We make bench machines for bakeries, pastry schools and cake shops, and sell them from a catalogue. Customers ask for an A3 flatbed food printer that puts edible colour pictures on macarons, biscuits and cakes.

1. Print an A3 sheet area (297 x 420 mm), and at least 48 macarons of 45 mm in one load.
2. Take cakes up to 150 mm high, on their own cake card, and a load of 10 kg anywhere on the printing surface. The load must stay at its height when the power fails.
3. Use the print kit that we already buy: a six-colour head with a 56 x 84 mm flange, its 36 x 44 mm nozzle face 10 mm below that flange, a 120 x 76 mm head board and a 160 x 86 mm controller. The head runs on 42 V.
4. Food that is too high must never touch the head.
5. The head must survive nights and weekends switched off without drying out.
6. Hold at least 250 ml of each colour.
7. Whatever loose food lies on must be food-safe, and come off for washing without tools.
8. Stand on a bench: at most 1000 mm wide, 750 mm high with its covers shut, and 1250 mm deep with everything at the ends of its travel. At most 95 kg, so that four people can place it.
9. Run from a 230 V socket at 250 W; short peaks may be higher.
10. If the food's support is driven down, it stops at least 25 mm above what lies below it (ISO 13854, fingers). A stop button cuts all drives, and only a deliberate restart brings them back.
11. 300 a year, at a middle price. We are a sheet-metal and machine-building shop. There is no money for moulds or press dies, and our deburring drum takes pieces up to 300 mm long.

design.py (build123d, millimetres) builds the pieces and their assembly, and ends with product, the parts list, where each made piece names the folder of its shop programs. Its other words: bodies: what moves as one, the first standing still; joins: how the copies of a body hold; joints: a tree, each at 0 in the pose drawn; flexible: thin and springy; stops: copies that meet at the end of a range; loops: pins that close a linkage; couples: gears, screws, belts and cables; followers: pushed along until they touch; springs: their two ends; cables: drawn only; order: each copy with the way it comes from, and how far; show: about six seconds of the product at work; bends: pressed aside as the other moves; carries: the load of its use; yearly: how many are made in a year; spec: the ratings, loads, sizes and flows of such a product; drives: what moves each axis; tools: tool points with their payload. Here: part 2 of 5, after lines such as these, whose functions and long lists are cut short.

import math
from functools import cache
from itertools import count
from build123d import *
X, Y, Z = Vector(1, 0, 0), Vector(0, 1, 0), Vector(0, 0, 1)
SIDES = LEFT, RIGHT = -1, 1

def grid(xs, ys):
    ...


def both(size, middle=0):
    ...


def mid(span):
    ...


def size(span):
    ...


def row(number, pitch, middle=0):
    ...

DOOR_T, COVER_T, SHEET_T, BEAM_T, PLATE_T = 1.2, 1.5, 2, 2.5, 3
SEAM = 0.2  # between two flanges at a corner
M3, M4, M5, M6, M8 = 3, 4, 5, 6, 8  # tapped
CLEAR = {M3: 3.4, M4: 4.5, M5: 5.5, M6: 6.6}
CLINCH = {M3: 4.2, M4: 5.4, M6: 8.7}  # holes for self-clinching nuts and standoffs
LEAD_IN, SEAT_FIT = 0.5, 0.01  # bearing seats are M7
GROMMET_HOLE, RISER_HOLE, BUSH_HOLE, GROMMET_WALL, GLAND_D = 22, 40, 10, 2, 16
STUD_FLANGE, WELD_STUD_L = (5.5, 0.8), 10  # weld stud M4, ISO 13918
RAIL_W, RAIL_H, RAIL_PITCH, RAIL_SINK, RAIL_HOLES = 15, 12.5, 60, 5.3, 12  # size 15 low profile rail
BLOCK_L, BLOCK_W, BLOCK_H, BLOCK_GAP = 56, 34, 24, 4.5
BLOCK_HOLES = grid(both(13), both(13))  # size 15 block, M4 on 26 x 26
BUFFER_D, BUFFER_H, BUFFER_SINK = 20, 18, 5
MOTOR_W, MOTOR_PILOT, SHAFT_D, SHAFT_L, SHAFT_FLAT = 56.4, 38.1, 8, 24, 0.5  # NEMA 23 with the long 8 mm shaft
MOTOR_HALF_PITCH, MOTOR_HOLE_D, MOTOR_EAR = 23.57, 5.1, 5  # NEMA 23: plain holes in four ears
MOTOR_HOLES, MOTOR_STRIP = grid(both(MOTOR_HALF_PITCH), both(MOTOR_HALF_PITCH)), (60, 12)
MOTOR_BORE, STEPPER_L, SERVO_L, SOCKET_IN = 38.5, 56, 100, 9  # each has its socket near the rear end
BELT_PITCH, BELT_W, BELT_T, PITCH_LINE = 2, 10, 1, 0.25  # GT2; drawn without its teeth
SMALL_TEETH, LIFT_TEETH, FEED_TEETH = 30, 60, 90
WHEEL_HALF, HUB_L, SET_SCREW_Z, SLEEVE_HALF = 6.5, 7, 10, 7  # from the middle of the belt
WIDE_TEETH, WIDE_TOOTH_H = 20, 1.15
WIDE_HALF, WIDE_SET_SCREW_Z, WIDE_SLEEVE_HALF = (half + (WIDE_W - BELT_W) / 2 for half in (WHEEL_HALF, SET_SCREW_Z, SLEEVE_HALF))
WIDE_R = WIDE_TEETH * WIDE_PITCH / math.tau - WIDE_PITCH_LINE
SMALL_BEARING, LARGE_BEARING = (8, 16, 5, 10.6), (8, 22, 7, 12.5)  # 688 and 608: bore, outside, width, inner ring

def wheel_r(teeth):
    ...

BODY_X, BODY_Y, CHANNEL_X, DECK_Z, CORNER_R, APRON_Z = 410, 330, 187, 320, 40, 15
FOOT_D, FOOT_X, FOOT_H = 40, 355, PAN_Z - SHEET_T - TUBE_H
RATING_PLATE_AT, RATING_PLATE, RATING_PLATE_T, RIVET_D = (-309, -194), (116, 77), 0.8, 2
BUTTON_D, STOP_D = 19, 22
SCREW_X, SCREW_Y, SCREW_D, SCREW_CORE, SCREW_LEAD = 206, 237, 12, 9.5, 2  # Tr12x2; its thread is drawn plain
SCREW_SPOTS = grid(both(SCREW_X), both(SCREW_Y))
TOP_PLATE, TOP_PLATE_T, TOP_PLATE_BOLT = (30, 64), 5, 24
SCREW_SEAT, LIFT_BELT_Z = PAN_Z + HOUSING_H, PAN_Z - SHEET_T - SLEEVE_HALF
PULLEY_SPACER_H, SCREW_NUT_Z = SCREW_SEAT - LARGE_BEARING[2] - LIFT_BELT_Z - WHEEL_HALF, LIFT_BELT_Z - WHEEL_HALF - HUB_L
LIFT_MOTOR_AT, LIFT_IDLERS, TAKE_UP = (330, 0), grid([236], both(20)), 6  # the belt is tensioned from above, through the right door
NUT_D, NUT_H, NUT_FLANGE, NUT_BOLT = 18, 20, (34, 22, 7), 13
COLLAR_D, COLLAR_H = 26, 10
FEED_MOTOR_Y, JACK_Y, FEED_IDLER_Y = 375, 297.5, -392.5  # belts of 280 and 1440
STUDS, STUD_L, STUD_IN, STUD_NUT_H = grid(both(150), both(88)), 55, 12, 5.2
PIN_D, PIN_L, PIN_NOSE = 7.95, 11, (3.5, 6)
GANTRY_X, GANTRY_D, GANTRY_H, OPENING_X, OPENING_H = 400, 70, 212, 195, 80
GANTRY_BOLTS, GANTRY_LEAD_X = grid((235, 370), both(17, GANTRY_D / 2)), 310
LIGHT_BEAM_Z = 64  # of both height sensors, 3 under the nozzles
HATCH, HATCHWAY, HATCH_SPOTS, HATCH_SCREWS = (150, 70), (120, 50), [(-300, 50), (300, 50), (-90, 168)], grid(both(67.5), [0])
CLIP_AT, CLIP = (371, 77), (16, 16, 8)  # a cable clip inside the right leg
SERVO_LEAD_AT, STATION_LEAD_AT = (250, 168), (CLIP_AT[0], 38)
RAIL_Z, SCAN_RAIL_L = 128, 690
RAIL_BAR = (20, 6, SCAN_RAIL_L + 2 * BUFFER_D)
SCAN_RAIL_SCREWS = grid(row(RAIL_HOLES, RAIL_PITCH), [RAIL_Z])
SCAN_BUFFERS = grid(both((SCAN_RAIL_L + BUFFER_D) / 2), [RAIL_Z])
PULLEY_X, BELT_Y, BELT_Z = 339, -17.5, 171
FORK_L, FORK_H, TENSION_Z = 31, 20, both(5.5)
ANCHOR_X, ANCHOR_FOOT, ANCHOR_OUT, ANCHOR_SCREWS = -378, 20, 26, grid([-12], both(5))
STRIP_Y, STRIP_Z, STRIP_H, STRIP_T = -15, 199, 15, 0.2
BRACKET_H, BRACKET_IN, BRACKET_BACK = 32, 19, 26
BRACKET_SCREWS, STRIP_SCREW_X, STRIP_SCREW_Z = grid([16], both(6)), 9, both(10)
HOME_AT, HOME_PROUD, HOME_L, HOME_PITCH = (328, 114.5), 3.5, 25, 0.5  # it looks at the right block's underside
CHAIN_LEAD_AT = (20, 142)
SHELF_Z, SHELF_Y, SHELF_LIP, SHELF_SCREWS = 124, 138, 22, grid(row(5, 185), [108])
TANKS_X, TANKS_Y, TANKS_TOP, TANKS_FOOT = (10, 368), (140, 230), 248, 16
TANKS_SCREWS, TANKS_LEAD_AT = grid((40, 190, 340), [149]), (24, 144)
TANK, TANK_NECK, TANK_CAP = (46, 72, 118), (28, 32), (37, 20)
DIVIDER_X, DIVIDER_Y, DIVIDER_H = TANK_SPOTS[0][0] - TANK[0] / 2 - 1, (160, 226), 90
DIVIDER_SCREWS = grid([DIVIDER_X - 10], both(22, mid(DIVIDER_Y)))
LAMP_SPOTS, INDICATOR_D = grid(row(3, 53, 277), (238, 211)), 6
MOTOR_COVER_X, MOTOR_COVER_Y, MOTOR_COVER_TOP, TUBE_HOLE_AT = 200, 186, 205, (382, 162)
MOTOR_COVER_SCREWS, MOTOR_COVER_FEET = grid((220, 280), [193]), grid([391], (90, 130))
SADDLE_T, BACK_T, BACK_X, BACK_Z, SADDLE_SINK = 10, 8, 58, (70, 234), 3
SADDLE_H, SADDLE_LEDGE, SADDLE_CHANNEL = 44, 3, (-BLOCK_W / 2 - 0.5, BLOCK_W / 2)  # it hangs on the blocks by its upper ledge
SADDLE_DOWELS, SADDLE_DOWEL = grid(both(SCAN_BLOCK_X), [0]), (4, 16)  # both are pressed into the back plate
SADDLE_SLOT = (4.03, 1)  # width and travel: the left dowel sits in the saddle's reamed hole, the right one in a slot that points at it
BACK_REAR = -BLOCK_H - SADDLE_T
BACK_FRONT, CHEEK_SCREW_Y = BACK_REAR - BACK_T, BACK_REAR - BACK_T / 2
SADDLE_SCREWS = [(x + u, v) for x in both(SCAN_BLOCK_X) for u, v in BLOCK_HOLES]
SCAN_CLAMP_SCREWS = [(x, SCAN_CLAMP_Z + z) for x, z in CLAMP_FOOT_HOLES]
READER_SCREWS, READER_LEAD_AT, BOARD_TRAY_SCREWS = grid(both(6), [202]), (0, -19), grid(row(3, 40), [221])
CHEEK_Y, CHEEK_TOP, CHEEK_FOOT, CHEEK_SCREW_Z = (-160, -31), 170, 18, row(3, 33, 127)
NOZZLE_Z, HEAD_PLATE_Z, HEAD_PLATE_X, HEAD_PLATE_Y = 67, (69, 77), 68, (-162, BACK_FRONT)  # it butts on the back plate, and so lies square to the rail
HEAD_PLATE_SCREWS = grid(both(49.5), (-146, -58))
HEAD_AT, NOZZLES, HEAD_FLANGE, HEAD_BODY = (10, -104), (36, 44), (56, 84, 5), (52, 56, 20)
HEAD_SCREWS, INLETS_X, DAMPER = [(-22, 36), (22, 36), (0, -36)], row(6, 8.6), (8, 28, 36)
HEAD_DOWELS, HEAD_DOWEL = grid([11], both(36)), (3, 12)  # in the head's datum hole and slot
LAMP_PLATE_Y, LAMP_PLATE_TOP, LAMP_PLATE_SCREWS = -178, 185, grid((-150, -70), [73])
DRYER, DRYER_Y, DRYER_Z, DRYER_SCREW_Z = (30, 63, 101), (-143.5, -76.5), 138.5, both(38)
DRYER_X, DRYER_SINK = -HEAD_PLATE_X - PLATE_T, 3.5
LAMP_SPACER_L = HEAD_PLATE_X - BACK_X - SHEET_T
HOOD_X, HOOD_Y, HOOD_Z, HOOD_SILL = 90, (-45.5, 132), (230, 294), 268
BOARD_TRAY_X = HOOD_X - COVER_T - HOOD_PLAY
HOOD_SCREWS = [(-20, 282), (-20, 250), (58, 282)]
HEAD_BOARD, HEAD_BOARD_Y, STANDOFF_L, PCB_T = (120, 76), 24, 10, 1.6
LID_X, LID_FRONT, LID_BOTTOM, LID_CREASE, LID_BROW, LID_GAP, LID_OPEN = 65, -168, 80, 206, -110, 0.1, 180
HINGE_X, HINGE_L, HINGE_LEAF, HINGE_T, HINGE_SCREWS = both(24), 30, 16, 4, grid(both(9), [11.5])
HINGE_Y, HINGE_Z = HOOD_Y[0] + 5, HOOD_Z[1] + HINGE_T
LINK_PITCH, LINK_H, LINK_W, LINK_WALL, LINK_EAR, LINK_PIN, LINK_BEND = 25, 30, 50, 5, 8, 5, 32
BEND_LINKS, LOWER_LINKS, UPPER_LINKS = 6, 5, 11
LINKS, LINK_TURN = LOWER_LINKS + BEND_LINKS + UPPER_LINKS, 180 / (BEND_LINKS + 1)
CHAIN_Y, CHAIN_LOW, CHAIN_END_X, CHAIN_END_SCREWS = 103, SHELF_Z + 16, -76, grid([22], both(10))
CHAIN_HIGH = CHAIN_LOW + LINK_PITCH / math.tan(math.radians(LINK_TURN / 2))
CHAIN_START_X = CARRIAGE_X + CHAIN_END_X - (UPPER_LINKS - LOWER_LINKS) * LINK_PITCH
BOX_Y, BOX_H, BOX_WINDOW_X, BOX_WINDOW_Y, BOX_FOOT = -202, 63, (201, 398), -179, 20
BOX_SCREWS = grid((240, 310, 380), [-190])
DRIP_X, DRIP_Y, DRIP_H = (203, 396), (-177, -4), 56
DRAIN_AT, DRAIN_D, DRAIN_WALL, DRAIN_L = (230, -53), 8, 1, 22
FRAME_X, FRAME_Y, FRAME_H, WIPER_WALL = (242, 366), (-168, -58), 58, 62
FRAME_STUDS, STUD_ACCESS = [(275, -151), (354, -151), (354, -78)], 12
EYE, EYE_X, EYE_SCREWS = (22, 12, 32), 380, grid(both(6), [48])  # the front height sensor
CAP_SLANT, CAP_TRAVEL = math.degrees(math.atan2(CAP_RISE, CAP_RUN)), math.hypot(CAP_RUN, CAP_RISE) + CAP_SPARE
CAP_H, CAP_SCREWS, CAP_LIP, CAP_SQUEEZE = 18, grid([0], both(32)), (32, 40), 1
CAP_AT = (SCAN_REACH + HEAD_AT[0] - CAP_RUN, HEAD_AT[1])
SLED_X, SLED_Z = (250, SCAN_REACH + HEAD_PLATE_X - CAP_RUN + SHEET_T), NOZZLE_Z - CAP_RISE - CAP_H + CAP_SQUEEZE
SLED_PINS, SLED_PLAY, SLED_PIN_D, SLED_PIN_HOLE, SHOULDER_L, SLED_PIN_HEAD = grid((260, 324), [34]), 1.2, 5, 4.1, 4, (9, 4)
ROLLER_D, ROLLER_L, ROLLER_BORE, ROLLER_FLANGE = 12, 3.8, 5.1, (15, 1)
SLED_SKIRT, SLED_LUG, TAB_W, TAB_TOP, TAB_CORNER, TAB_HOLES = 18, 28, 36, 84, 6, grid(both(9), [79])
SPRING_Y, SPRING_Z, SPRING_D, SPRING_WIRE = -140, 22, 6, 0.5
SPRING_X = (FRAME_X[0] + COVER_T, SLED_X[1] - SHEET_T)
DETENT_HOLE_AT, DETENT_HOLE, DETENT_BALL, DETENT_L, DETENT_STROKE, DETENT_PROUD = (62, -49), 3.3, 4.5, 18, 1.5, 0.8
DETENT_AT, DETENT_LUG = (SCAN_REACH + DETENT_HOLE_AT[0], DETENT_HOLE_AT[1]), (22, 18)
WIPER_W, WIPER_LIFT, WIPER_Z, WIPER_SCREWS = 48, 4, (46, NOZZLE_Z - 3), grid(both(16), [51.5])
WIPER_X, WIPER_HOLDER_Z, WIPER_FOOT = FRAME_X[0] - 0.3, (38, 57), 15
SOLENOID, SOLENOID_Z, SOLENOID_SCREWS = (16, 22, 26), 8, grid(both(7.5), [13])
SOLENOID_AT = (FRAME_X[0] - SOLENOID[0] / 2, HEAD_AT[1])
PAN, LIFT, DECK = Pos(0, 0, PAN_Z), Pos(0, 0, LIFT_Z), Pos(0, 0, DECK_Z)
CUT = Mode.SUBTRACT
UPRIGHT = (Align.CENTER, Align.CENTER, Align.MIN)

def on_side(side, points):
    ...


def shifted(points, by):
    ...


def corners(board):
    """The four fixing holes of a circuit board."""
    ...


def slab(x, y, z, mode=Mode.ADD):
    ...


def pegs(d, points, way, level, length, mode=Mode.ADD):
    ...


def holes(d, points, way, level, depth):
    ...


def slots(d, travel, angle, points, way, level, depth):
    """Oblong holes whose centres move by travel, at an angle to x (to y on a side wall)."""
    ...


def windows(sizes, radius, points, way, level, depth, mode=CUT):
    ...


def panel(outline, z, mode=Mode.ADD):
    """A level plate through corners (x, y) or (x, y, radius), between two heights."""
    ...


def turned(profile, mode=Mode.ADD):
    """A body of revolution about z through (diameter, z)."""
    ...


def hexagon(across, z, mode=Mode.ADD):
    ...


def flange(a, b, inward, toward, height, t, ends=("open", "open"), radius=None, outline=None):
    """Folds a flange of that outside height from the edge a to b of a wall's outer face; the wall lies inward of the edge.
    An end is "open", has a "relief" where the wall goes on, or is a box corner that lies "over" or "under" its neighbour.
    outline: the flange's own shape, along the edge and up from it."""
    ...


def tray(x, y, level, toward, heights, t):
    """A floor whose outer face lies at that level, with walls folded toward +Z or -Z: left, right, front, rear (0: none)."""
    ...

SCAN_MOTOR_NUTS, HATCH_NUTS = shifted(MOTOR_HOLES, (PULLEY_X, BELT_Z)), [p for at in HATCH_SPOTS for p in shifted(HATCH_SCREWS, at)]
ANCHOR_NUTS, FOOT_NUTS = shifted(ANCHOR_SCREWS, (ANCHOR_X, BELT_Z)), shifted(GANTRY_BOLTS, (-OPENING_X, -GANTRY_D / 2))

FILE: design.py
def make_gantry_beam():
    t, depth = BEAM_T, GANTRY_D - SHEET_T
    with BuildPart() as beam:
        slab(both(GANTRY_X), (0, t), (0, GANTRY_H))
        slab(both(OPENING_X), (0, t), (0, OPENING_H), CUT)
        flange((-GANTRY_X, 0, GANTRY_H), (GANTRY_X, 0, GANTRY_H), -Z, Y, depth, t, ("over", "over"))
        flange((t - OPENING_X, 0, OPENING_H), (OPENING_X - t, 0, OPENING_H), Z, Y, depth, t, ("relief", "relief"))
        for side in SIDES:
            flange((side * GANTRY_X, 0, 0), (side * GANTRY_X, 0, GANTRY_H), -X * side, Y, depth, t, ("open", "under"))
            holes(M3, shifted(BRACKET_SCREWS, (0, STRIP_Z)), -X * side, side * GANTRY_X, t)
        holes(CLEAR[M4], SCAN_RAIL_SCREWS + SCAN_BUFFERS, Y, 0, t)
        holes(CLINCH[M4], ANCHOR_NUTS + SCAN_MOTOR_NUTS, Y, 0, t)
        holes(CLEAR[M3], [CLIP_AT], Y, 0, t)
        holes(GROMMET_HOLE, [STATION_LEAD_AT], Y, 0, t)
        holes(MOTOR_BORE, [(PULLEY_X, BELT_Z)], Y, 0, t)
        holes(M5, [HOME_AT], Y, 0, t)
    return beam.part


def make_rail_bar():
    width, thickness, length = RAIL_BAR
    with BuildPart() as bar:
        slab(both(length / 2), (0, thickness), both(width / 2))
        holes(M4, shifted(SCAN_RAIL_SCREWS + SCAN_BUFFERS, (0, -RAIL_Z)), Y, 0, thickness)
    return bar.part


@cache
def make_gantry_foot():
    t, half = PLATE_T, GANTRY_D / 2 - BEAM_T
    with BuildPart() as foot:
        tray((0, GANTRY_X - OPENING_X - 2 * BEAM_T), both(half), 0, Z, (OPENING_H + BEAM_T, 0, 0, 0), t)
        holes(CLINCH[M6], FOOT_NUTS, Z, 0, t)
        holes(RISER_HOLE + 8, [(GANTRY_LEAD_X - OPENING_X, 0)], Z, 0, t)
        holes(M6, [(0, LIGHT_BEAM_Z)], X, 0, t)
    return foot.part


def make_gantry_back():
    t = SHEET_T
    with BuildPart() as back:
        slab(both(GANTRY_X), (-t, 0), (0, GANTRY_H))
        slab(both(OPENING_X), (-t, 0), (0, OPENING_H), CUT)
        windows((MOTOR_W + 10, MOTOR_W + 6), 4, [(PULLEY_X, BELT_Z)], -Y, 0, t)
        windows(HATCHWAY, 8, HATCH_SPOTS, -Y, 0, t)
        holes(GROMMET_HOLE, [CHAIN_LEAD_AT, SERVO_LEAD_AT], -Y, 0, t)
        holes(CLINCH[M4], SHELF_SCREWS + MOTOR_COVER_SCREWS, -Y, 0, t)
        holes(CLINCH[M3], HATCH_NUTS, -Y, 0, t)
    return back.part


def make_gantry_hatch():
    with BuildPart() as hatch:
        windows(HATCH, 4, [(0, 0)], Z, 0, DOOR_T, Mode.ADD)
        holes(CLEAR[M3], HATCH_SCREWS, Z, 0, DOOR_T)
    return hatch.part


def make_idler_fork():
    t, half = SHEET_T, SLEEVE_HALF + SHEET_T
    with BuildPart() as fork:
        slab((-FORK_L, t - FORK_L), both(half), both(FORK_H / 2))
        for side in SIDES:
            flange((-FORK_L, side * half, -FORK_H / 2), (-FORK_L, side * half, FORK_H / 2), -Y * side, X, FORK_L, t)
            pegs(FORK_H, [(0, 0)], -Y * side, side * half, t)
        holes(CLEAR[M5], [(0, 0)], Y, -half, 2 * half)
        holes(CLEAR[M3], grid([0], TENSION_Z), X, -FORK_L, t)
    return fork.part


def make_idler_anchor():
    t = PLATE_T
    with BuildPart() as anchor:
        slab((-ANCHOR_FOOT, 0), (-t, 0), both(FORK_H / 2))
        flange((0, 0, -FORK_H / 2), (0, 0, FORK_H / 2), -X, -Y, ANCHOR_OUT, t)
        holes(CLEAR[M4], ANCHOR_SCREWS, -Y, 0, t)
        holes(CLEAR[M3], grid([BELT_Y], TENSION_Z), -X, 0, t)
    return anchor.part


@cache
def make_strip_bracket():
    """Its slots set the strip into the middle of the reader's gap."""
    t, half = SHEET_T, BRACKET_H / 2
    with BuildPart() as bracket:
        slab((-t, 0), (STRIP_Y, BRACKET_BACK), both(half))
        flange((-t, STRIP_Y, -half), (-t, STRIP_Y, half), Y, X, BRACKET_IN + t, t)
        slots(CLEAR[M3], 2, 0, BRACKET_SCREWS, -X, 0, t)
        holes(CLINCH[M3], grid([STRIP_SCREW_X], STRIP_SCREW_Z), Y, STRIP_Y, t)
    return bracket.part


@cache
def make_strip_clamp():
    with BuildPart() as clamp:
        windows((14, BRACKET_H), 2, [(0, 0)], -Y, 0, SHEET_T, Mode.ADD)
        holes(CLEAR[M3], grid([0], STRIP_SCREW_Z), -Y, 0, SHEET_T)
    return clamp.part


SHELF_NUTS, BOARD_TRAY_NUTS = (shifted(CHAIN_END_SCREWS, (x, CHAIN_Y)) for x in (CHAIN_START_X, CHAIN_END_X))


def make_rear_shelf():
    t, rear, step = SHEET_T, TANKS_Y[1] + SHEET_T, TANKS_X[0] - 10
    with BuildPart() as shelf:
        panel([(-GANTRY_X, GANTRY_D), (GANTRY_X, GANTRY_D), (GANTRY_X, rear, 4), (step, rear, 4), (step, SHELF_Y), (-GANTRY_X, SHELF_Y)], (-t, 0))
        flange((-GANTRY_X, GANTRY_D, 0), (GANTRY_X, GANTRY_D, 0), Y, -Z, SHELF_LIP + 2 * t, t)
        flange((-GANTRY_X, SHELF_Y, -t), (step - t, SHELF_Y, -t), -Y, Z, SHELF_LIP, t, ("open", "relief"))
        flange((TANKS_X[0], rear, -t), (TANKS_X[1], rear, -t), -Y, Z, TANKS_TOP - SHELF_Z + t, t, ("relief", "relief"))
        holes(CLEAR[M4], shifted(SHELF_SCREWS, (0, -SHELF_Z)), Y, GANTRY_D, t)
        holes(CLEAR[M3], TANKS_SCREWS + MOTOR_COVER_FEET + DIVIDER_SCREWS, -Z, 0, t)
        holes(CLINCH[M4], SHELF_NUTS, -Z, 0, t)
    return shelf.part


def make_tank_housing():
    t, y, h = COVER_T, TANKS_Y[0], TANKS_TOP - SHELF_Z
    with BuildPart() as housing:
        slab(TANKS_X, (y, y + t), (0, h))
        flange((TANKS_X[0], y, 0), (TANKS_X[1], y, 0), Z, Y, TANKS_FOOT, t, ("under", "under"))
        for x, inward in zip(TANKS_X, (X, -X)):
            flange((x, y, 0), (x, y, h), inward, Y, size(TANKS_Y) - 2 * t, t, ("over", "open"))
        holes(CLINCH[M3], TANKS_SCREWS, Z, 0, t)
        holes(INDICATOR_D + SEAM, shifted(LAMP_SPOTS, (0, -SHELF_Z)), Y, y, t)
        holes(BUSH_HOLE, shifted([TANKS_LEAD_AT], (0, -SHELF_Z)), Y, y, t)
    return housing.part


def make_tank_divider():
    """It ends the row of tanks on the left."""
    t, x = COVER_T, DIVIDER_X
    with BuildPart() as divider:
        tray((x - TANKS_FOOT, x), DIVIDER_Y, 0, Z, (0, DIVIDER_H, 0, 0), t)
        holes(CLINCH[M3], DIVIDER_SCREWS, Z, 0, t)
    return divider.part


def make_motor_cover():
    t, h, inner, step = COVER_T, MOTOR_COVER_TOP - SHELF_Z, TANKS_X[1] + 0.5, TANKS_Y[0] - 0.5
    with BuildPart() as cover:
        panel([(MOTOR_COVER_X, GANTRY_D), (GANTRY_X, GANTRY_D), (GANTRY_X, MOTOR_COVER_Y), (inner, MOTOR_COVER_Y), (inner, step, 2), (MOTOR_COVER_X, step)], (h - t, h))
        flange((MOTOR_COVER_X, GANTRY_D, h), (MOTOR_COVER_X + 95, GANTRY_D, h), Y, -Z, 20, t, ("under", "relief"))
        flange((MOTOR_COVER_X, GANTRY_D, h), (MOTOR_COVER_X, step, h), X, -Z, h / 2, t, ("over", "open"))
        flange((inner, MOTOR_COVER_Y, h), (GANTRY_X, MOTOR_COVER_Y, h), -Y, -Z, h, t, ("open", "under"))
        flange((GANTRY_X, GANTRY_D, h), (GANTRY_X, MOTOR_COVER_Y, h), -X, -Z, h, t, ("open", "over"))
        flange((GANTRY_X, GANTRY_D + 8, 0), (GANTRY_X, step, 0), Z, -X, 15, t, ("relief", "relief"))
        holes(CLEAR[M4], shifted(MOTOR_COVER_SCREWS, (0, -SHELF_Z)), Y, GANTRY_D, t)
        holes(CLINCH[M3], MOTOR_COVER_FEET, Z, 0, t)
        holes(GROMMET_HOLE, [TUBE_HOLE_AT], -Z, h, t)
    return cover.part


# The carriage
def make_saddle():
    with BuildPart() as saddle:
        windows((2 * BLOCK_L, SADDLE_H), 2, [(0, 0)], -Y, SADDLE_LEDGE, SADDLE_T + SADDLE_LEDGE, Mode.ADD)
        slab(both(BLOCK_L), (0, SADDLE_LEDGE), SADDLE_CHANNEL, CUT)
        holes(CLEAR[M4], SADDLE_SCREWS, -Y, 0, SADDLE_T)
        holes(SADDLE_DOWEL[0], SADDLE_DOWELS[:1], -Y, 0, SADDLE_T)
        slots(*SADDLE_SLOT, 0, SADDLE_DOWELS[1:], -Y, 0, SADDLE_T)
    return saddle.part


CHEEK_THREAD = 12


def make_back_plate():
    with BuildPart() as plate:
        slab(both(BACK_X), (-BACK_T, 0), BACK_Z)
        holes(CLEAR[M4], shifted(SADDLE_SCREWS, (0, RAIL_Z)) + SCAN_CLAMP_SCREWS + BOARD_TRAY_SCREWS, -Y, 0, BACK_T)
        holes(8, shifted(SADDLE_SCREWS, (0, RAIL_Z)), Y, -BACK_T, SADDLE_SINK)
        holes(CLEAR[M3], READER_SCREWS, -Y, 0, BACK_T)
        holes(SADDLE_DOWEL[0], shifted(SADDLE_DOWELS, (0, RAIL_Z)), -Y, 0, BACK_T)
        for side in SIDES:
            holes(M4, grid([-BACK_T / 2], CHEEK_SCREW_Z), -X * side, side * BACK_X, CHEEK_THREAD)
    return plate.part


def cheek(side):
    """Its upright slots set the head plate level."""
    t, x, low = SHEET_T, side * (BACK_X + SHEET_T), HEAD_PLATE_Z[1]
    slab((x, side * BACK_X), CHEEK_Y, (low, CHEEK_TOP))
    flange((x, CHEEK_Y[0], low), (x, BACK_FRONT - 2 * t, low), Z, -X * side, CHEEK_FOOT, t, ("open", "relief"))
    with BuildSketch(Plane.YZ) as nose:
        Polygon((CHEEK_Y[0], CHEEK_TOP), (CHEEK_Y[0], CHEEK_TOP - 45), (CHEEK_Y[0] + 80, CHEEK_TOP), align=None)
    extrude(nose.sketch, abs(x), both=True, mode=CUT)
    slots(CLEAR[M4], 2, 90, grid([CHEEK_SCREW_Y], CHEEK_SCREW_Z), -X * side, x, t)
    holes(CLEAR[M4], on_side(side, HEAD_PLATE_SCREWS), Z, low, t)


def make_left_cheek():
    with BuildPart() as sheet:
        cheek(LEFT)
    return sheet.part


def make_right_cheek():
    with BuildPart() as sheet:
        cheek(RIGHT)
    return sheet.part


EDGE_THREAD = 8


def make_head_plate():
    t = size(HEAD_PLATE_Z)
    with BuildPart() as plate:
        slab(both(HEAD_PLATE_X), HEAD_PLATE_Y, (0, t))
        windows((NOZZLES[0] + 2, NOZZLES[1] + 2), 4, [HEAD_AT], Z, 0, t)
        holes(M4, HEAD_PLATE_SCREWS, Z, 0, t)
        holes(M3, shifted(HEAD_SCREWS, HEAD_AT), Z, 0, t)
        holes(HEAD_DOWEL[0], shifted(HEAD_DOWELS, HEAD_AT), Z, 0, t)
        holes(DETENT_HOLE, [DETENT_HOLE_AT], Z, 0, t)
        holes(M3, shifted(LAMP_PLATE_SCREWS, (0, -HEAD_PLATE_Z[0])), X, -HEAD_PLATE_X, EDGE_THREAD)
    return plate.part


DRYER_SCREWS = grid(DRYER_Y, [DRYER_Z + z for z in DRYER_SCREW_Z])


def make_lamp_plate():
    y, z = (LAMP_PLATE_Y, CHEEK_Y[1]), (HEAD_PLATE_Z[0], LAMP_PLATE_TOP)
    with BuildPart() as plate:
        windows((size(y), size(z)), 3, [(mid(y), mid(z))], -X, 0, PLATE_T, Mode.ADD)
        holes(CLEAR[M4], grid([CHEEK_SCREW_Y], CHEEK_SCREW_Z), -X, 0, PLATE_T)
        holes(CLEAR[M3], LAMP_PLATE_SCREWS, -X, 0, PLATE_T)
        holes(M3, DRYER_SCREWS, -X, 0, PLATE_T)
    return plate.part


HEAD_STANDOFFS = shifted(corners(HEAD_BOARD), (0, HEAD_BOARD_Y))


def make_board_tray():
    t, x, y, h = PLATE_T, BOARD_TRAY_X, (BACK_REAR, HOOD_Y[1] - 4), HOOD_Z[1] - BACK_Z[1] - 2
    gate = CHAIN_Y - LINK_W / 2 - 6  # the left wall stops short of the chain
    with BuildPart() as sheet:
        slab(both(x), y, (-t, 0))
        flange((2 - BACK_X, y[0], 0), (BACK_X - 2, y[0], 0), Y, -Z, 22, t, ("relief", "relief"), t + 1)
        flange((-x, y[0], -t), (-x, gate, -t), X, Z, h, t, ("open", "relief"), t + 1)
        flange((x, y[0], -t), (x, y[1], -t), -X, Z, h, t, radius=t + 1)
        holes(CLINCH[M4], shifted(BOARD_TRAY_SCREWS, (0, -BACK_Z[1])), Y, y[0], t)
        holes(CLINCH[M3], HEAD_STANDOFFS, -Z, 0, t)
        holes(BUSH_HOLE, [READER_LEAD_AT], -Z, 0, t)
        holes(CLINCH[M4], BOARD_TRAY_NUTS, -Z, 0, t)
        for side in SIDES:
            holes(CLINCH[M3], shifted(HOOD_SCREWS, (0, -BACK_Z[1])), -X * side, side * x, t)
    return sheet.part


def hinge_screws(way):
    return [(x + u, HINGE_Y + way * v) for x in HINGE_X for u, v in HINGE_SCREWS]


def make_hood():  # its corner seams, and those of lid, station box and drip tray, are welded and ground; drawn open
    t, h, sill = COVER_T, size(HOOD_Z), HOOD_SILL - HOOD_Z[1]
    with BuildPart() as hood:
        tray(both(HOOD_X), HOOD_Y, 0, -Z, (h, h, h, -sill), t)
        slab((-HOOD_X, t - HOOD_X), (CHAIN_Y - LINK_W / 2 - 4, HOOD_Y[1]), (-h, sill), CUT)  # the chain's way in
        slab(both(BACK_X), (HOOD_Y[0], HOOD_Y[0] + t), (-h, -10), CUT)  # tubes and ribbons pass to the head
        holes(CLEAR[M3], hinge_screws(1), -Z, 0, t)
        for side in SIDES:
            holes(CLEAR[M3], shifted(HOOD_SCREWS, (0, -HOOD_Z[1])), -X * side, side * HOOD_X, t)
    return hood.part


def make_lid():
    t, half, top, back = COVER_T, LID_X - COVER_T - SEAM, HOOD_Z[1], HOOD_Y[0] - LID_GAP
    slope, seam = Vector(0, LID_BROW - LID_FRONT, top - LID_CREASE), LID_CREASE - 3 * t
    rise, depth = top - LID_BOTTOM, back - LID_FRONT
    cheek_shape = [(0, 2 * t), (0, depth), (rise, depth), (rise, slope.Y), (LID_CREASE - LID_BOTTOM + 2 * t * slope.Z / slope.Y, 2 * t)]
    with BuildPart() as lid:
        slab(both(LID_X), (LID_FRONT, LID_FRONT + t), (LID_BOTTOM, seam))
        slab(both(half), (LID_FRONT, LID_FRONT + t), (seam, LID_CREASE))
        flange((-half, LID_FRONT, LID_CREASE), (half, LID_FRONT, LID_CREASE), -Z, slope.normalized(), slope.length, t)
        flange((-half, LID_BROW, top), (half, LID_BROW, top), -slope.normalized(), Y, back - LID_BROW, t)
        for side in SIDES:
            flange((side * LID_X, LID_FRONT, LID_BOTTOM), (side * LID_X, LID_FRONT, seam), -X * side, Y, depth, t, ("open", "relief"), outline=cheek_shape)
        holes(CLEAR[M3], hinge_screws(-1), -Z, top, t)
    return lid.part


# The service station
def make_station_box():
    t, x = COVER_T, (CHANNEL_X, BODY_X)
    with BuildPart() as box:
        tray(x, (BOX_Y, 0), BOX_H, -Z, (BOX_H, BOX_H, BOX_H, 0), t)
        flange((x[0] + 6, BOX_Y, 0), (x[1] - 6, BOX_Y, 0), Z, Y, BOX_FOOT, t, ("relief", "relief"))
        slab(BOX_WINDOW_X, (BOX_WINDOW_Y, 0), (BOX_H - t, BOX_H), CUT)
        holes(CLINCH[M3], BOX_SCREWS, Z, 0, t)
    return box.part


def make_drip_tray():
    """Its floor is tight: all that stands on it is held by weld studs, and it drains to the waste bottle."""
    t = COVER_T
    with BuildPart() as pan:
        tray(DRIP_X, DRIP_Y, 0, Z, (DRIP_H,) * 4, t)
        holes(DRAIN_D, [DRAIN_AT], Z, 0, t)
        holes(GROMMET_HOLE, [STATION_LEAD_AT], -Y, DRIP_Y[1], t)
        holes(CLEAR[M3], shifted(EYE_SCREWS, (EYE_X, 0)), Y, DRIP_Y[0], t)
    return pan.part


def make_drain_spigot():
    with BuildPart() as spigot:
        Cylinder(DRAIN_D / 2, DRAIN_L, align=UPRIGHT)
        Hole(DRAIN_D / 2 - DRAIN_WALL)
    return spigot.part


SLED_Y = both(size(FRAME_Y) / 2 - COVER_T - SLED_PLAY, mid(FRAME_Y))
WIPER_NUTS = shifted(WIPER_SCREWS, (HEAD_AT[1], 0))


def make_station_frame():
    t, middle, lug = COVER_T, Vector(CAP_TRAVEL / 2, 0).rotate(Axis.Z, CAP_SLANT), both(DETENT_LUG[0] / 2, DETENT_AT[0])
    with BuildPart() as frame:
        tray(FRAME_X, FRAME_Y, t, Z, (WIPER_WALL - t, 0, FRAME_H - t, FRAME_H - t), t)
        flange((lug[0], FRAME_Y[1] - t, FRAME_H), (lug[1], FRAME_Y[1] - t, FRAME_H), -Z, Y, DETENT_LUG[1] + t, t, ("relief", "relief"))
        slots(ROLLER_D + 0.3, CAP_TRAVEL, CAP_SLANT, shifted(SLED_PINS, (middle.X, middle.Y)), -Y, FRAME_Y[1], size(FRAME_Y))
        holes(M8 + 0.4, [DETENT_AT], -Z, FRAME_H, t)
        holes(CLEAR[M6], FRAME_STUDS, Z, t, t)  # room to set the cap under the nozzles
        slots(7, WIPER_LIFT + 1, 90, shifted(WIPER_NUTS, (0, WIPER_LIFT / 2)), X, FRAME_X[0], t)  # they keep the wiper from turning
        holes(CLEAR[M3], shifted(SOLENOID_SCREWS, (HEAD_AT[1], SOLENOID_Z)), X, FRAME_X[0], t)
        holes(2.5, grid(both(2.5, SPRING_Y), [SPRING_Z]), X, FRAME_X[0], t)  # the spring hooks round the web between them
    return frame.part


@cache
def make_sled_roller():
    """Its flange runs outside the frame's wall, and keeps the sled in the middle."""
    d, t = ROLLER_FLANGE
    with BuildPart() as roller:
        turned([(ROLLER_BORE, 0), (ROLLER_D, 0), (ROLLER_D, ROLLER_L - t), (d, ROLLER_L - t), (d, ROLLER_L), (ROLLER_BORE, ROLLER_L)])
    return roller.part

def make_cap_sled():
    t, x, tab, lug = SHEET_T, SLED_X[1], both(TAB_W / 2, HEAD_AT[1]), both(7, SPRING_Y)
    with BuildPart() as sled:
        tray(SLED_X, SLED_Y, SLED_Z, -Z, (0, 0, SLED_SKIRT, SLED_SKIRT), t)
        flange((x, tab[0], SLED_Z - t), (x, tab[1], SLED_Z - t), -X, Z, TAB_TOP - SLED_Z + t, t, ("relief", "relief"))
        chamfer(sled.edges().filter_by(Axis.X).group_by(Axis.Z)[-1], TAB_CORNER)
        flange((x, lug[0], SLED_Z), (x, lug[1], SLED_Z), -X, -Z, SLED_LUG, t, ("relief", "relief"))
        holes(SLED_PIN_HOLE, SLED_PINS, Y, SLED_Y[0], size(SLED_Y))
        holes(CLINCH[M3], shifted(CAP_SCREWS, CAP_AT), -Z, SLED_Z, t)
        holes(STUD_ACCESS, [CAP_AT, FRAME_STUDS[0]], -Z, SLED_Z, t)  # for the cap's hose, and to reach a nut of the frame
        holes(2.5, [(SPRING_Y, SPRING_Z)] + shifted(TAB_HOLES, (HEAD_AT[1], 0)), -X, x, t)
    return sled.part


def make_sled_spring():
    with BuildPart() as spring:
        Cylinder(SPRING_D / 2, size(SPRING_X), align=UPRIGHT)
        Hole(SPRING_D / 2 - SPRING_WIRE)
    return spring.part


def make_wiper_holder():
    """Its foot sits on the plunger and roofs the solenoid."""
    t, (low, high) = COVER_T, WIPER_HOLDER_Z
    with BuildPart() as holder:
        tray((-WIPER_FOOT, 0), both(WIPER_W / 2), low, Z, (0, high - low, 0, 0), t)
        holes(CLEAR[M3], [(SOLENOID_AT[0] - WIPER_X, 0)], Z, low, t)
        holes(CLINCH[M3], WIPER_SCREWS, -X, 0, t)
    return holder.part


def make_wiper_blade():
    with BuildPart() as blade:
        windows((WIPER_W, size(WIPER_Z)), 1, [(0, mid(WIPER_Z))], -X, 0, COVER_T, Mode.ADD)
        slots(CLEAR[M3], 2, 90, WIPER_SCREWS, -X, 0, COVER_T)  # to set how hard it wipes
    return blade.part


def make_wiper_strip():
    z = (WIPER_Z[0], WIPER_HOLDER_Z[1])
    with BuildPart() as strip:
        windows((WIPER_W, size(z)), 1, [(0, mid(z))], -X, 0, COVER_T, Mode.ADD)
        holes(CLEAR[M3], WIPER_SCREWS, -X, 0, COVER_T)
    return strip.part


# Standard parts
CENTRE = [(0, 0)]
HEADS = {"ISO4762": {M3: (5.5, 3, 2.5), M4: (7, 4, 3), M5: (8.5, 5, 4), M6: (10, 6, 5)},  # head across, head high, key
         "ISO7380": {M3: (5.7, 1.65, 2), M4: (7.6, 2.2, 2.5), M5: (9.5, 2.75, 3)}}
NUTS = {M3: (5.5, 2.4), M4: (7, 3.2), M5: (8, 4.7), M6: (10, STUD_NUT_H), M8: (13, 6.8), GLAND_D: (19, 4), BUTTON_D: (22, 3), STOP_D: (27, 4)}  # across flats, high
NYLON_RINGS = {M4: (6.6, 5), M5: (7.5, 6.2)}  # across, height of the whole nut
CLINCH_BODIES, WASHERS = {M3: (6.3, 1.5), M4: (7.9, 2), M6: (11, 4)}, {M6: (6.4, 12, 1.6)}


@cache
def make_screw(name):
    standard, sizes = name.split(" M")
    d, length = map(int, sizes.split("x"))
    shank = [(0, -length), (0.76 * d, -length), (d, 0.12 * d - length), (d, 0)]
    with BuildPart() as screw:
        if standard in HEADS:
            across, high, key = HEADS[standard][d]
            crown = [(across, 0.9 * high), (0.9 * across, high)] if standard == "ISO4762" else [(across, 0.15 * high), (0.9 * across, 0.4 * high), (0.45 * across, high)]
            turned(shank + [(across, 0), *crown, (0, high)])
            hexagon(key, (0.45 * high, high), CUT)
        else:
            turned(shank + [(0, 0)])
            if standard == "ISO4026":
                hexagon(d / 2, (-d / 2, 0), CUT)
    return screw.part


@cache
def make_nut(d, height=None):
    with BuildPart() as nut:
        hexagon(NUTS[d][0], (0, height or NUTS[d][1]))
        Hole(d / 2)
    return nut.part


@cache
def make_locking_nut(d):
    (across, high), (ring, top) = NUTS[d], NYLON_RINGS[d]
    with BuildPart() as nut:
        hexagon(across, (0, high))
        turned([(0, high), (ring, high), (0.85 * ring, top), (0, top)])
        Hole(d / 2)
    return nut.part


FLANGE_NUT = (9.5, 1.2, 4.4)  # M4: flange across, flange high, top of the flats


@cache
def make_flange_nut():
    (across, high, flats), (ring, top) = FLANGE_NUT, NYLON_RINGS[M4]
    with BuildPart() as nut:
        hexagon(NUTS[M4][0], (0, flats))
        turned([(0, 0), (across, 0), (across, high), (ring, high), (ring, flats), (0.85 * ring, high + top), (0, high + top)])
        Hole(M4 / 2)
    return nut.part


@cache
def make_clinch_nut(d):
    (across, high), shank = CLINCH_BODIES[d], 0.9
    with BuildPart() as nut:
        turned([(d, -shank), (CLINCH[d], -shank), (CLINCH[d], 0), (across, 0), (across, high), (d, high)])
    return nut.part


@cache
def make_washer(d):
    bore, outside, thickness = WASHERS[d]
    with BuildPart() as washer:
        Cylinder(outside / 2, thickness, align=UPRIGHT)
        Hole(bore / 2)
    return washer.part


@cache
def make_earth_stud():
    with BuildPart() as stud:
        turned([(0, 0), (M4, 0), (M4, 7.5), (3.1, 8), (0, 8)])
    return stud.part


@cache
def make_weld_stud():
    d, h = STUD_FLANGE
    with BuildPart() as stud:
        turned([(0, 0), (d, 0), (d, h), (M4, h), (M4, WELD_STUD_L - 0.5), (3.1, WELD_STUD_L), (0, WELD_STUD_L)])
    return stud.part


@cache
def make_dowel(d, length):
    with BuildPart() as dowel:
        Cylinder(d / 2, length, align=UPRIGHT)
        chamfer(dowel.edges().filter_by(GeomType.CIRCLE), d / 10)
    return dowel.part


def make_drive_rivet():
    with BuildPart() as rivet:
        turned([(0, -4), (RIVET_D - 0.4, -4), (RIVET_D, -3.5), (RIVET_D, 0), (3.7, 0), (3.2, 0.7), (1.8, 1.2), (0, 1.3)])
    return rivet.part


SPACER_STUD, SPACER_THREAD = 8, 6.5


def make_lamp_spacer():
    with BuildPart() as spacer:
        hexagon(NUTS[M4][0], (0, LAMP_SPACER_L))
        pegs(M4, CENTRE, -Z, 0, SPACER_STUD)
        holes(M4, CENTRE, -Z, LAMP_SPACER_L, SPACER_THREAD)
    return spacer.part


PIN_STUD = 10


def make_board_pin():
    tip, nose = PIN_NOSE
    with BuildPart() as pin:
        turned([(0, -PIN_STUD), (M5, -PIN_STUD), (M5, 0), (PIN_D, 0), (PIN_D, PIN_L - nose), (tip, PIN_L), (0, PIN_L)])
        hexagon(2.5, (PIN_L - 3, PIN_L), CUT)
    return pin.part


def make_cable_clip():
    w, d, h = CLIP
    with BuildPart() as clip:
        windows((w, d), 3, [(0, d / 2)], Z, -h / 2, h, Mode.ADD)
        holes(9, [(0, d - 6)], Z, -h / 2, h)
        holes(M3, CENTRE, Y, 0, 4.5)
    return clip.part


@cache
def make_gland():
    with BuildPart() as gland:
        turned([(0, -8), (GLAND_D, -8), (GLAND_D, 0), (15.2, 0), (15.2, 5.5), (21.2, 5.5), (21.2, 19), (15.2, 25), (0, 25)])
        hexagon(19, (0, 3.5))
        Hole(5)
    return gland.part


@cache
def make_bearing_ring(bearing, inner):
    bore, outside, width, race = bearing
    with BuildPart() as ring:
        Cylinder((race if inner else outside) / 2, width, align=UPRIGHT)
        Hole((bore if inner else 1.04 * race) / 2)
    return ring.part


@cache
def make_standoff():
    with BuildPart() as standoff:
        Cylinder(CLINCH[M3] / 2, STANDOFF_L, align=UPRIGHT)
        Hole(M3 / 2)
    return standoff.part


def make_foot():
    with BuildPart() as foot:
        turned([(0, 0), (FOOT_D - 6, 0), (FOOT_D, FOOT_H), (M6, FOOT_H), (M6, FOOT_H + 10), (0, FOOT_H + 10)])
    return foot.part


def make_grommet(t, hole=GROMMET_HOLE):
    rim, bore = hole + 2, hole - 2 * GROMMET_WALL
    with BuildPart() as grommet:
        turned([(bore, -1.5), (rim, -1.5), (rim, 0), (hole, 0), (hole, t), (rim, t), (hole, t + 1.5), (bore, t + 1.5)])
    return grommet.part


@cache
def make_lock_washer():
    with BuildPart() as washer:
        Cylinder(4, 0.5, align=UPRIGHT)
        Hole(2.15)
        with PolarLocations(4, 10):
            Box(2, 0.6, 1, mode=CUT)
    return washer.part


# Bought guides and drives
def rail_section(length, play, mode):
    """The rail lies along x on z = 0; its two raceways are the waist."""
    half = [(RAIL_W / 2, -play), (RAIL_W / 2, 4.5), (RAIL_W / 2 - 1.5, 6), (RAIL_W / 2 - 1.5, 8), (RAIL_W / 2, 9.5), (RAIL_W / 2, RAIL_H - 1), (RAIL_W / 2 - 1, RAIL_H + play)]
    with BuildSketch(Plane.YZ) as section:
        Polygon(*[(y + play, z) for y, z in half], *[(-y - play, z) for y, z in half[::-1]], align=None)
    extrude(section.sketch, length / 2, both=True, mode=mode)


@cache
def make_rail(length):
    with BuildPart() as rail:
        rail_section(length, 0, Mode.ADD)
        with Locations((0, 0, RAIL_H)), GridLocations(RAIL_PITCH, 0, RAIL_HOLES, 1):
            CounterBoreHole(CLEAR[M4] / 2, 3.75, RAIL_SINK)
    return rail.part


@cache
def make_block():
    with BuildPart() as block:
        slab(both(20), both(BLOCK_W / 2), (BLOCK_GAP, BLOCK_H))
        slab(both(BLOCK_L / 2), both(BLOCK_W / 2 - 0.5), (BLOCK_GAP, BLOCK_H - 1))  # end caps and seals
        rail_section(BLOCK_L, 0.04, CUT)
        holes(M4, BLOCK_HOLES, -Z, BLOCK_H, 7)
    return block.part


@cache
def make_buffer():
    with BuildPart() as buffer:
        Cylinder(BUFFER_D / 2, BUFFER_H, align=UPRIGHT)
        fillet(buffer.edges().sort_by(Axis.Z)[-1], 2)
        with Locations((0, 0, BUFFER_H)):
            CounterBoreHole(CLEAR[M4] / 2, 4.5, BUFFER_SINK)
    return buffer.part


@cache
def make_motor_case(length):
    with BuildPart() as case:
        slab(both(MOTOR_W / 2), both(MOTOR_W / 2), (-length, -MOTOR_EAR))
        chamfer(case.edges().filter_by(Axis.Z), 9)
        holes(9, MOTOR_HOLES, -Z, -MOTOR_EAR, length)  # room for the screws and their key
        windows((MOTOR_W, MOTOR_W), 4, CENTRE, -Z, 0, MOTOR_EAR, Mode.ADD)
        pegs(MOTOR_PILOT, CENTRE, Z, 0, 1.6)
        slab((-MOTOR_W / 2 - 4, 0), both(8), both(5, SOCKET_IN - length))  # keyed socket for the lead
        holes(SHAFT_D + 0.1, CENTRE, -Z, 1.6, 46)
        holes(26.5, CENTRE, -Z, -9.9, 28.2)
        holes(MOTOR_HOLE_D, MOTOR_HOLES, -Z, 0, MOTOR_EAR)
    return case.part


@cache
def make_motor_rotor():
    with BuildPart() as rotor:
        turned([(0, -44), (SHAFT_D, -44), (SHAFT_D, -38), (26, -38), (26, -10), (SHAFT_D, -10), (SHAFT_D, SHAFT_L - LEAD_IN), (SHAFT_D - 2 * LEAD_IN, SHAFT_L), (0, SHAFT_L)])
        slab((SHAFT_D / 2 - SHAFT_FLAT, SHAFT_D), both(SHAFT_D), (5, SHAFT_L), CUT)
    return rotor.part


def flanged_wheel(teeth, r, half, tooth_h=0.75):
    face = half - 1
    with BuildSketch() as rim:
        tooth = ((0, r), (0.4, r), (0.55, r - tooth_h), (0.85, r - tooth_h))  # part of a pitch, radius
        Polygon(*[Vector(reach, 0).rotate(Axis.Z, (k + part) * 360 / teeth) for k in range(teeth) for part, reach in tooth], align=None)
    extrude(rim.sketch, face, both=True)
    for way in (Z, -Z):
        pegs(2 * r + 4.4, CENTRE, way, way.Z * face, 1)


def hub_d(teeth):
    return 18 if teeth <= SMALL_TEETH else 24


def hub(d, bore, half, screw_z):
    pegs(d, CENTRE, Z, half, HUB_L)
    holes(bore + 0.02, CENTRE, Z, -half, 2 * half + HUB_L)
    holes(M4, [(0, screw_z)], X, 0, d)


@cache
def make_pulley(teeth, bore):
    with BuildPart() as pulley:
        flanged_wheel(teeth, wheel_r(teeth), WHEEL_HALF)
        hub(hub_d(teeth), bore, WHEEL_HALF, SET_SCREW_Z)
    return pulley.part


def make_feed_pulley():
    with BuildPart() as pulley:
        flanged_wheel(WIDE_TEETH, WIDE_R, WIDE_HALF, WIDE_TOOTH_H)
        hub(hub_d(WIDE_TEETH), SHAFT_D, WIDE_HALF, WIDE_SET_SCREW_Z)
        chamfer(pulley.edges().group_by(Axis.Z)[0].sort_by(SortBy.LENGTH)[0], LEAD_IN)
    return pulley.part


@cache
def make_idler_wheel():
    d, face = 2 * wheel_r(SMALL_TEETH), WHEEL_HALF - 1
    with BuildPart() as wheel:
        turned([(8.1, -WHEEL_HALF), (d + 4.4, -WHEEL_HALF), (d + 4.4, -face), (d, -face), (d, face), (d + 4.4, face), (d + 4.4, WHEEL_HALF), (8.1, WHEEL_HALF),
                (8.1, 4.1), (12.1, 4.1), (12.1, -4.1), (8.1, -4.1)])
    return wheel.part


def make_feed_idler_wheel():
    with BuildPart() as wheel:
        flanged_wheel(WIDE_TEETH, WIDE_R, WIDE_HALF, WIDE_TOOTH_H)
        Hole(8.1 / 2)
        Cylinder(12.1 / 2, 8.2, mode=CUT)
    return wheel.part


@cache
def make_idler_sleeve(half=SLEEVE_HALF):
    with BuildPart() as sleeve:
        Cylinder(4, 2 * half)
        Cylinder(6, 8)
        Hole(2.55)
    return sleeve.part


def belt_loop(wheels, lift):
    """The closed line round wheels (x, y, radius), anticlockwise; a negative radius is a wheel on the belt's back."""
    circles = [(Vector(x, y), r + lift) for x, y, r in wheels]
    spans = []
    for (p, r), (q, s) in zip(circles, circles[1:] + circles[:1]):
        normal = (q - p).normalized().rotate(Axis.Z, -math.degrees(math.acos((r - s) / (q - p).length)))
        spans.append((p + normal * r, q + normal * s))
    edges = []
    for (a, b), (c, _) in zip(spans, spans[1:] + spans[:1]):
        edges += [Edge.make_line(a, b), Edge.make_tangent_arc(b, b - a, c)]
    return Face(Wire(edges))


def make_belt(wheels, width=BELT_W, t=BELT_T):
    with BuildPart() as belt:
        extrude(belt_loop(wheels, t), width / 2, both=True)
        extrude(belt_loop(wheels, 0), width / 2, both=True, mode=CUT)
    return belt.part


SMALL_R, LIFT_R = wheel_r(SMALL_TEETH), wheel_r(LIFT_TEETH)
SCAN_WHEELS = [(-PULLEY_X, 0, SMALL_R), (PULLEY_X, 0, SMALL_R)]
FEED_WHEELS = [(0, FEED_IDLER_Y, WIDE_R), (0, JACK_Y, WIDE_R)]
REDUCTION_WHEELS = [(0, JACK_Y, wheel_r(FEED_TEETH)), (0, FEED_MOTOR_Y, SMALL_R)]
LIFT_WHEELS = [(*SCREW_SPOTS[k], LIFT_R) for k in (3, 1, 0, 2)] + [(*LIFT_IDLERS[0], -SMALL_R - BELT_T), (*LIFT_MOTOR_AT, SMALL_R), (*LIFT_IDLERS[1], -SMALL_R - BELT_T)]
SCREW_END, SCREW_THREAD = SCREW_NUT_Z - 5.5 - SCREW_SEAT, 7


def make_lead_screw():
    """Both journals lie within the thread's core, so that the shoulders are full rings."""
    low, top, c, foot, tip = SCREW_END, DECK_Z - SCREW_SEAT, LEAD_IN, LARGE_BEARING[0], SMALL_BEARING[0]
    with BuildPart() as screw:
        turned([(0, low), (foot - 2 * c, low), (foot, low + c), (foot, 0), (SCREW_CORE, 0), (SCREW_D, 1), (SCREW_D, top - 2), (SCREW_CORE, top - 1), (tip, top - 1),
                (tip, top + TOP_PLATE_T - c), (tip - 2 * c, top + TOP_PLATE_T), (0, top + TOP_PLATE_T)])
        slab((foot / 2 - SHAFT_FLAT, foot), both(foot), both(3, LIFT_BELT_Z - SET_SCREW_Z - SCREW_SEAT), CUT)
    return screw.part


def make_lead_nut():
    with BuildPart() as nut:
        windows(NUT_FLANGE[:2], 6, CENTRE, -Z, 0, NUT_FLANGE[2], Mode.ADD)
        pegs(NUT_D, CENTRE, Z, 0, NUT_H)
        Hole(SCREW_D / 2 + 0.04)
        holes(M4, grid(both(NUT_BOLT), [0]), -Z, 0, NUT_FLANGE[2])
    return nut.part


def make_stop_collar():
    with BuildPart() as collar:
        Cylinder(COLLAR_D / 2, COLLAR_H, align=UPRIGHT)
        Hole(SCREW_D / 2)
        slab((0, COLLAR_D), both(0.6), (0, COLLAR_H), CUT)
    return collar.part


# The drag chain
def link_sides(x, hole, pin):
    """Side plates between two joints at x: an outer ear with a hole at the first, an inner ear with a pin at the second."""
    h, gap, relief = LINK_H / 2, 0.3, LINK_H / 2 * math.tan(math.radians(LINK_BEND / 2)) + 0.3
    inner, outer, seam = LINK_W / 2 - LINK_WALL, LINK_W / 2, LINK_W / 2 - LINK_WALL / 2
    for side in SIDES:
        with BuildSketch(Plane.XZ.offset(-side * inner)) as plate:
            Polygon((x[0] + gap, h), (x[0] + gap, 0), (x[0] + relief, -h), (x[1] - relief, -h), (x[1] - gap, 0), (x[1] - gap, h), align=None)
        extrude(plate.sketch, LINK_WALL, dir=Y * side)
        if hole:
            holes(2 * LINK_EAR + 0.6, [(x[0], 0)], Y * side, side * inner, LINK_WALL / 2 + 0.05)
            pegs(2 * LINK_EAR, [(x[0], 0)], -Y * side, side * outer, LINK_WALL / 2 - 0.05)
            holes(LINK_PIN + 0.2, [(x[0], 0)], -Y * side, side * outer, LINK_WALL)
        if pin:
            holes(2 * LINK_EAR + 0.6, [(x[1], 0)], -Y * side, side * outer, LINK_WALL / 2 + 0.05)
            pegs(2 * LINK_EAR, [(x[1], 0)], Y * side, side * inner, LINK_WALL / 2 - 0.05)
            pegs(LINK_PIN, [(x[1], 0)], Y * side, side * (seam - 1), LINK_WALL / 2 + 1)


@cache
def make_chain_link():
    with BuildPart() as link:
        link_sides((0, LINK_PITCH), True, True)
        for z, bar in ((LINK_H / 2, 7.5), (2.5 - LINK_H / 2, 6)):
            slab(both(bar, LINK_PITCH / 2), both(LINK_W / 2 - LINK_WALL), (z - 2.5, z))
    return link.part


def make_chain_start():
    drop = CHAIN_LOW - SHELF_Z
    with BuildPart() as bracket:
        link_sides((-34, 0), False, True)
        slab((-44, -12), both(LINK_W / 2), (drop - 4, drop))
        for y in row(5, 9):
            slab((-44, -36), both(2, y), (drop - 4, drop), CUT)  # comb for the cable ties
        holes(CLEAR[M4], [(-x, y) for x, y in CHAIN_END_SCREWS], -Z, drop, 4)
    return bracket.part


def make_chain_end():
    drop = CHAIN_HIGH - BACK_Z[1]
    with BuildPart() as bracket:
        link_sides((0, 34), True, False)
        slab((12, 44), both(LINK_W / 2), (-drop, 4 - drop))
        for y in row(5, 9):
            slab((36, 44), both(2, y), (-drop, 4 - drop), CUT)  # comb for the cable ties
        holes(CLEAR[M4], CHAIN_END_SCREWS, Z, -drop, 4)
    return bracket.part


def link_heading(k):
    return 180 - LINK_TURN * min(max(k + 1 - LOWER_LINKS, 0), BEND_LINKS + 1)


def link_place(k):
    """Link k, counted from the fixed end, at its first pin."""
    x = CHAIN_START_X + sum(LINK_PITCH * math.cos(math.radians(link_heading(j))) for j in range(k))
    z = CHAIN_LOW + sum(LINK_PITCH * math.sin(math.radians(link_heading(j))) for j in range(k))
    return DECK * Pos(x, CHAIN_Y, z) * Rot(0, -link_heading(k), 0)


# Bought parts of the carriage and the ink system
def make_print_head():
    with BuildPart() as head:
        windows(HEAD_FLANGE[:2], 4, CENTRE, Z, 0, HEAD_FLANGE[2], Mode.ADD)
        windows(HEAD_BODY[:2], 2, CENTRE, Z, 0, HEAD_BODY[2], Mode.ADD)
        windows(NOZZLES, 3.5, CENTRE, -Z, 0, HEAD_PLATE_Z[1] - NOZZLE_Z, Mode.ADD)
        pegs(3, grid(INLETS_X, [0]), Z, HEAD_BODY[2], 8)  # ink spikes
        slab(both(22), (HEAD_BODY[1] / 2 - 6, HEAD_BODY[1] / 2), (HEAD_BODY[2], HEAD_BODY[2] + 5))  # ribbon sockets
        holes(CLEAR[M3], HEAD_SCREWS, Z, 0, HEAD_FLANGE[2])
        holes(HEAD_DOWEL[0] + 0.02, HEAD_DOWELS[1:], Z, 0, HEAD_FLANGE[2])  # datum hole and slot
        slots(HEAD_DOWEL[0] + 0.02, 1, 90, HEAD_DOWELS[:1], Z, 0, HEAD_FLANGE[2])
    return head.part


def make_damper():
    with BuildPart() as damper:
        Box(*DAMPER, align=UPRIGHT)
        fillet(damper.edges().filter_by(Axis.X), 3)
        pegs(6, CENTRE, Z, DAMPER[2], 8)  # tube nut
        holes(3, CENTRE, Z, 0, 9)
    return damper.part


def make_drying_lamp():
    w, d, h = DRYER
    with BuildPart() as lamp:
        slab((-w, 0), both(d / 2), both(h / 2))
        slab((-w - 6, -w), both(22), (-5, 32))  # fan
        holes(32, [(0, 13)], X, -w - 6, 3)
        for x in row(6, 3.4, -w / 2):
            slab(both(0.9, x), (-d / 2, 2 - d / 2), (-32, -16), CUT)
        pegs(4, [(-w / 2 - 5, -39), (-w / 2 + 5, -39), (8 - w, 37)], -Y, -d / 2, 1)  # screw heads
        pegs(7, [(-w / 2, -8), (-w / 2 + 8, 4)], Z, h / 2, 14)  # dimmer knobs
        pegs(9, [(-w / 2, 20)], Z, h / 2, 8)  # socket
        holes(CLEAR[M3], grid([0], DRYER_SCREW_Z), -X, 0, w)
        holes(6.5, grid([0], DRYER_SCREW_Z), X, -w, DRYER_SINK)
    return lamp.part


def make_hinge_leaf(way):
    """The leaf toward the rear carries the pin; the front leaf's knuckle grips it."""
    knuckle = HINGE_L / 2 - 8
    with BuildPart() as leaf:
        slab(both(HINGE_L / 2), (way * (HINGE_T + SEAM), way * HINGE_LEAF), (-HINGE_T, 0))
        fillet(leaf.edges().filter_by(Axis.X).group_by(Axis.Z)[-1].sort_by(lambda e: way * e.center().Y)[-1], 2)
        for x in [(-HINGE_L / 2, -knuckle), (knuckle, HINGE_L / 2)] if way > 0 else [both(knuckle - 0.05)]:
            pegs(2 * HINGE_T, CENTRE, X, x[0], size(x))
            slab(x, (0, way * (HINGE_T + SEAM)), (-HINGE_T, 0))
        pegs(HINGE_T, CENTRE, X, -HINGE_L / 2, HINGE_L, Mode.ADD if way > 0 else CUT)
        holes(M3, [(x, way * y) for x, y in HINGE_SCREWS], -Z, 0, HINGE_T)
    return leaf.part


def make_encoder_strip():
    with BuildPart() as strip:
        slab(both(GANTRY_X - STRIP_SCREW_X), (-STRIP_T, 0), both(STRIP_H / 2))
        windows((14, BRACKET_H), 2, grid(both(GANTRY_X - STRIP_SCREW_X), [0]), -Y, 0, STRIP_T, Mode.ADD)  # end tabs
        slots(CLEAR[M3], 3, 0, grid(both(GANTRY_X - STRIP_SCREW_X), STRIP_SCREW_Z), -Y, 0, STRIP_T)  # to draw it taut
    return strip.part


def make_strip_reader():
    gap = STRIP_Y - STRIP_T / 2 - BACK_REAR
    with BuildPart() as reader:
        slab(both(11), (0, gap + 7), (-5, 12))
        slab(both(11), both(1, gap), (-5, STRIP_H / 2 + 1), CUT)
        holes(M3, shifted(READER_SCREWS, (0, -STRIP_Z)), Y, 0, 6)
    return reader.part


def make_tank():
    (w, d, h), (neck, rise) = TANK, TANK_NECK
    with BuildPart() as tank:
        for wall, mode in ((0, Mode.ADD), (1.2, CUT)):
            windows((w - 2 * wall, d - 2 * wall), 7 - wall, CENTRE, Z, wall, h - 2 * wall, mode)
        pegs(neck, CENTRE, Z, h, rise)
        holes(neck - 3, CENTRE, Z, h - 1.2, rise + 1.2)
    return tank.part


def make_tank_cap():
    (d, h), (neck, _) = TANK_CAP, TANK_NECK
    with BuildPart() as cap:
        turned([(neck, 4 - h), (d, 4 - h), (d, 3), (d - 2, 4), (0, 4), (0, 0), (neck, 0)])
        pegs(6, grid(both(7), [0]), Z, 4, 4)  # outlet and float lead
        pegs(3, [(7, 0)], -Z, 0, TANK[2] + 24)  # dip tube
        pegs(4, [(-6, 0)], -Z, 0, TANK[2] + 10)  # float switch
        pegs(11, [(-6, 0)], -Z, -TANK[2] - 8, 12)
        holes(1.5, [(0, 9)], Z, 0, 4)  # vent
        with Locations((0, 0, 4 - h)), PolarLocations(d / 2, 12):
            Box(2, 4, h, align=UPRIGHT, mode=CUT)  # grip
    return cap.part


CAP_WELL, CAP_WELL_DEPTH = (CAP_LIP[0] - 3, CAP_LIP[1] - 3), 5


def make_cap():  # rubber, holder and spring are drawn as one
    with BuildPart() as cap:
        windows((52, 54), 8, CENTRE, Z, 0, CAP_H - 6, Mode.ADD)
        windows((14, 74), 6, CENTRE, Z, 0, 4, Mode.ADD)
        windows(CAP_LIP, 4, CENTRE, Z, 0, CAP_H, Mode.ADD)  # sealing lip
        windows(CAP_WELL, 2.5, CENTRE, -Z, CAP_H, CAP_WELL_DEPTH)
        pegs(5, CENTRE, -Z, 0, 8)  # suction nipple
        holes(2, CENTRE, Z, -8, CAP_H + 8)
        holes(CLEAR[M3], CAP_SCREWS, Z, 0, 4)
    return cap.part


def make_cap_pad():
    with BuildPart() as pad:
        windows(CAP_WELL, 2.5, CENTRE, Z, 0, CAP_WELL_DEPTH - 2, Mode.ADD)
    return pad.part


@cache
def make_sled_pin():
    shoulder, (across, head) = SHOULDER_L, SLED_PIN_HEAD
    with BuildPart() as pin:
        turned([(0, -8), (M4, -8), (M4, 0), (SLED_PIN_D, 0), (SLED_PIN_D, shoulder), (across, shoulder), (across, shoulder + head), (0, shoulder + head)])
        hexagon(2.5, (shoulder + 1.5, shoulder + head), CUT)
    return pin.part


def make_detent_body():  # its spring is left out
    bore, floor = DETENT_BALL + 0.1, -DETENT_BALL
    with BuildPart() as body:
        turned([(0, -DETENT_L), (M8, -DETENT_L), (M8, -1), (M8 - 2, 0), (bore - 0.3, 0), (bore, -0.5), (bore, floor), (0, floor)])
        hexagon(4, (-DETENT_L, 3 - DETENT_L), CUT)
    return body.part


def make_detent_ball():
    with BuildPart() as ball:
        with Locations((0, 0, DETENT_STROKE - DETENT_BALL / 2)):
            Sphere(DETENT_BALL / 2)
    return ball.part


CORE_D, CORE_Z, ROD_D, ROD_TOP, ROD_THREAD = 10, (4, 16), 5, WIPER_HOLDER_Z[0] - SOLENOID_Z, 5.5


def make_solenoid_case():  # coil, seal and return spring are left out
    w, d, h = SOLENOID
    with BuildPart() as case:
        windows((w, d), 1, CENTRE, Z, 0, h, Mode.ADD)
        holes(CORE_D + 0.1, CENTRE, Z, CORE_Z[0], size(CORE_Z) + WIPER_LIFT)
        holes(ROD_D + 0.1, CENTRE, Z, CORE_Z[1], h)
        holes(M3, SOLENOID_SCREWS, -X, w / 2, 6)
    return case.part


def make_solenoid_plunger():
    (low, high), tip = CORE_Z, ROD_TOP + ROD_THREAD
    with BuildPart() as plunger:
        turned([(0, low), (CORE_D, low), (CORE_D, high), (ROD_D, high), (ROD_D, ROD_TOP), (M3, ROD_TOP), (M3, tip), (0, tip)])
    return plunger.part
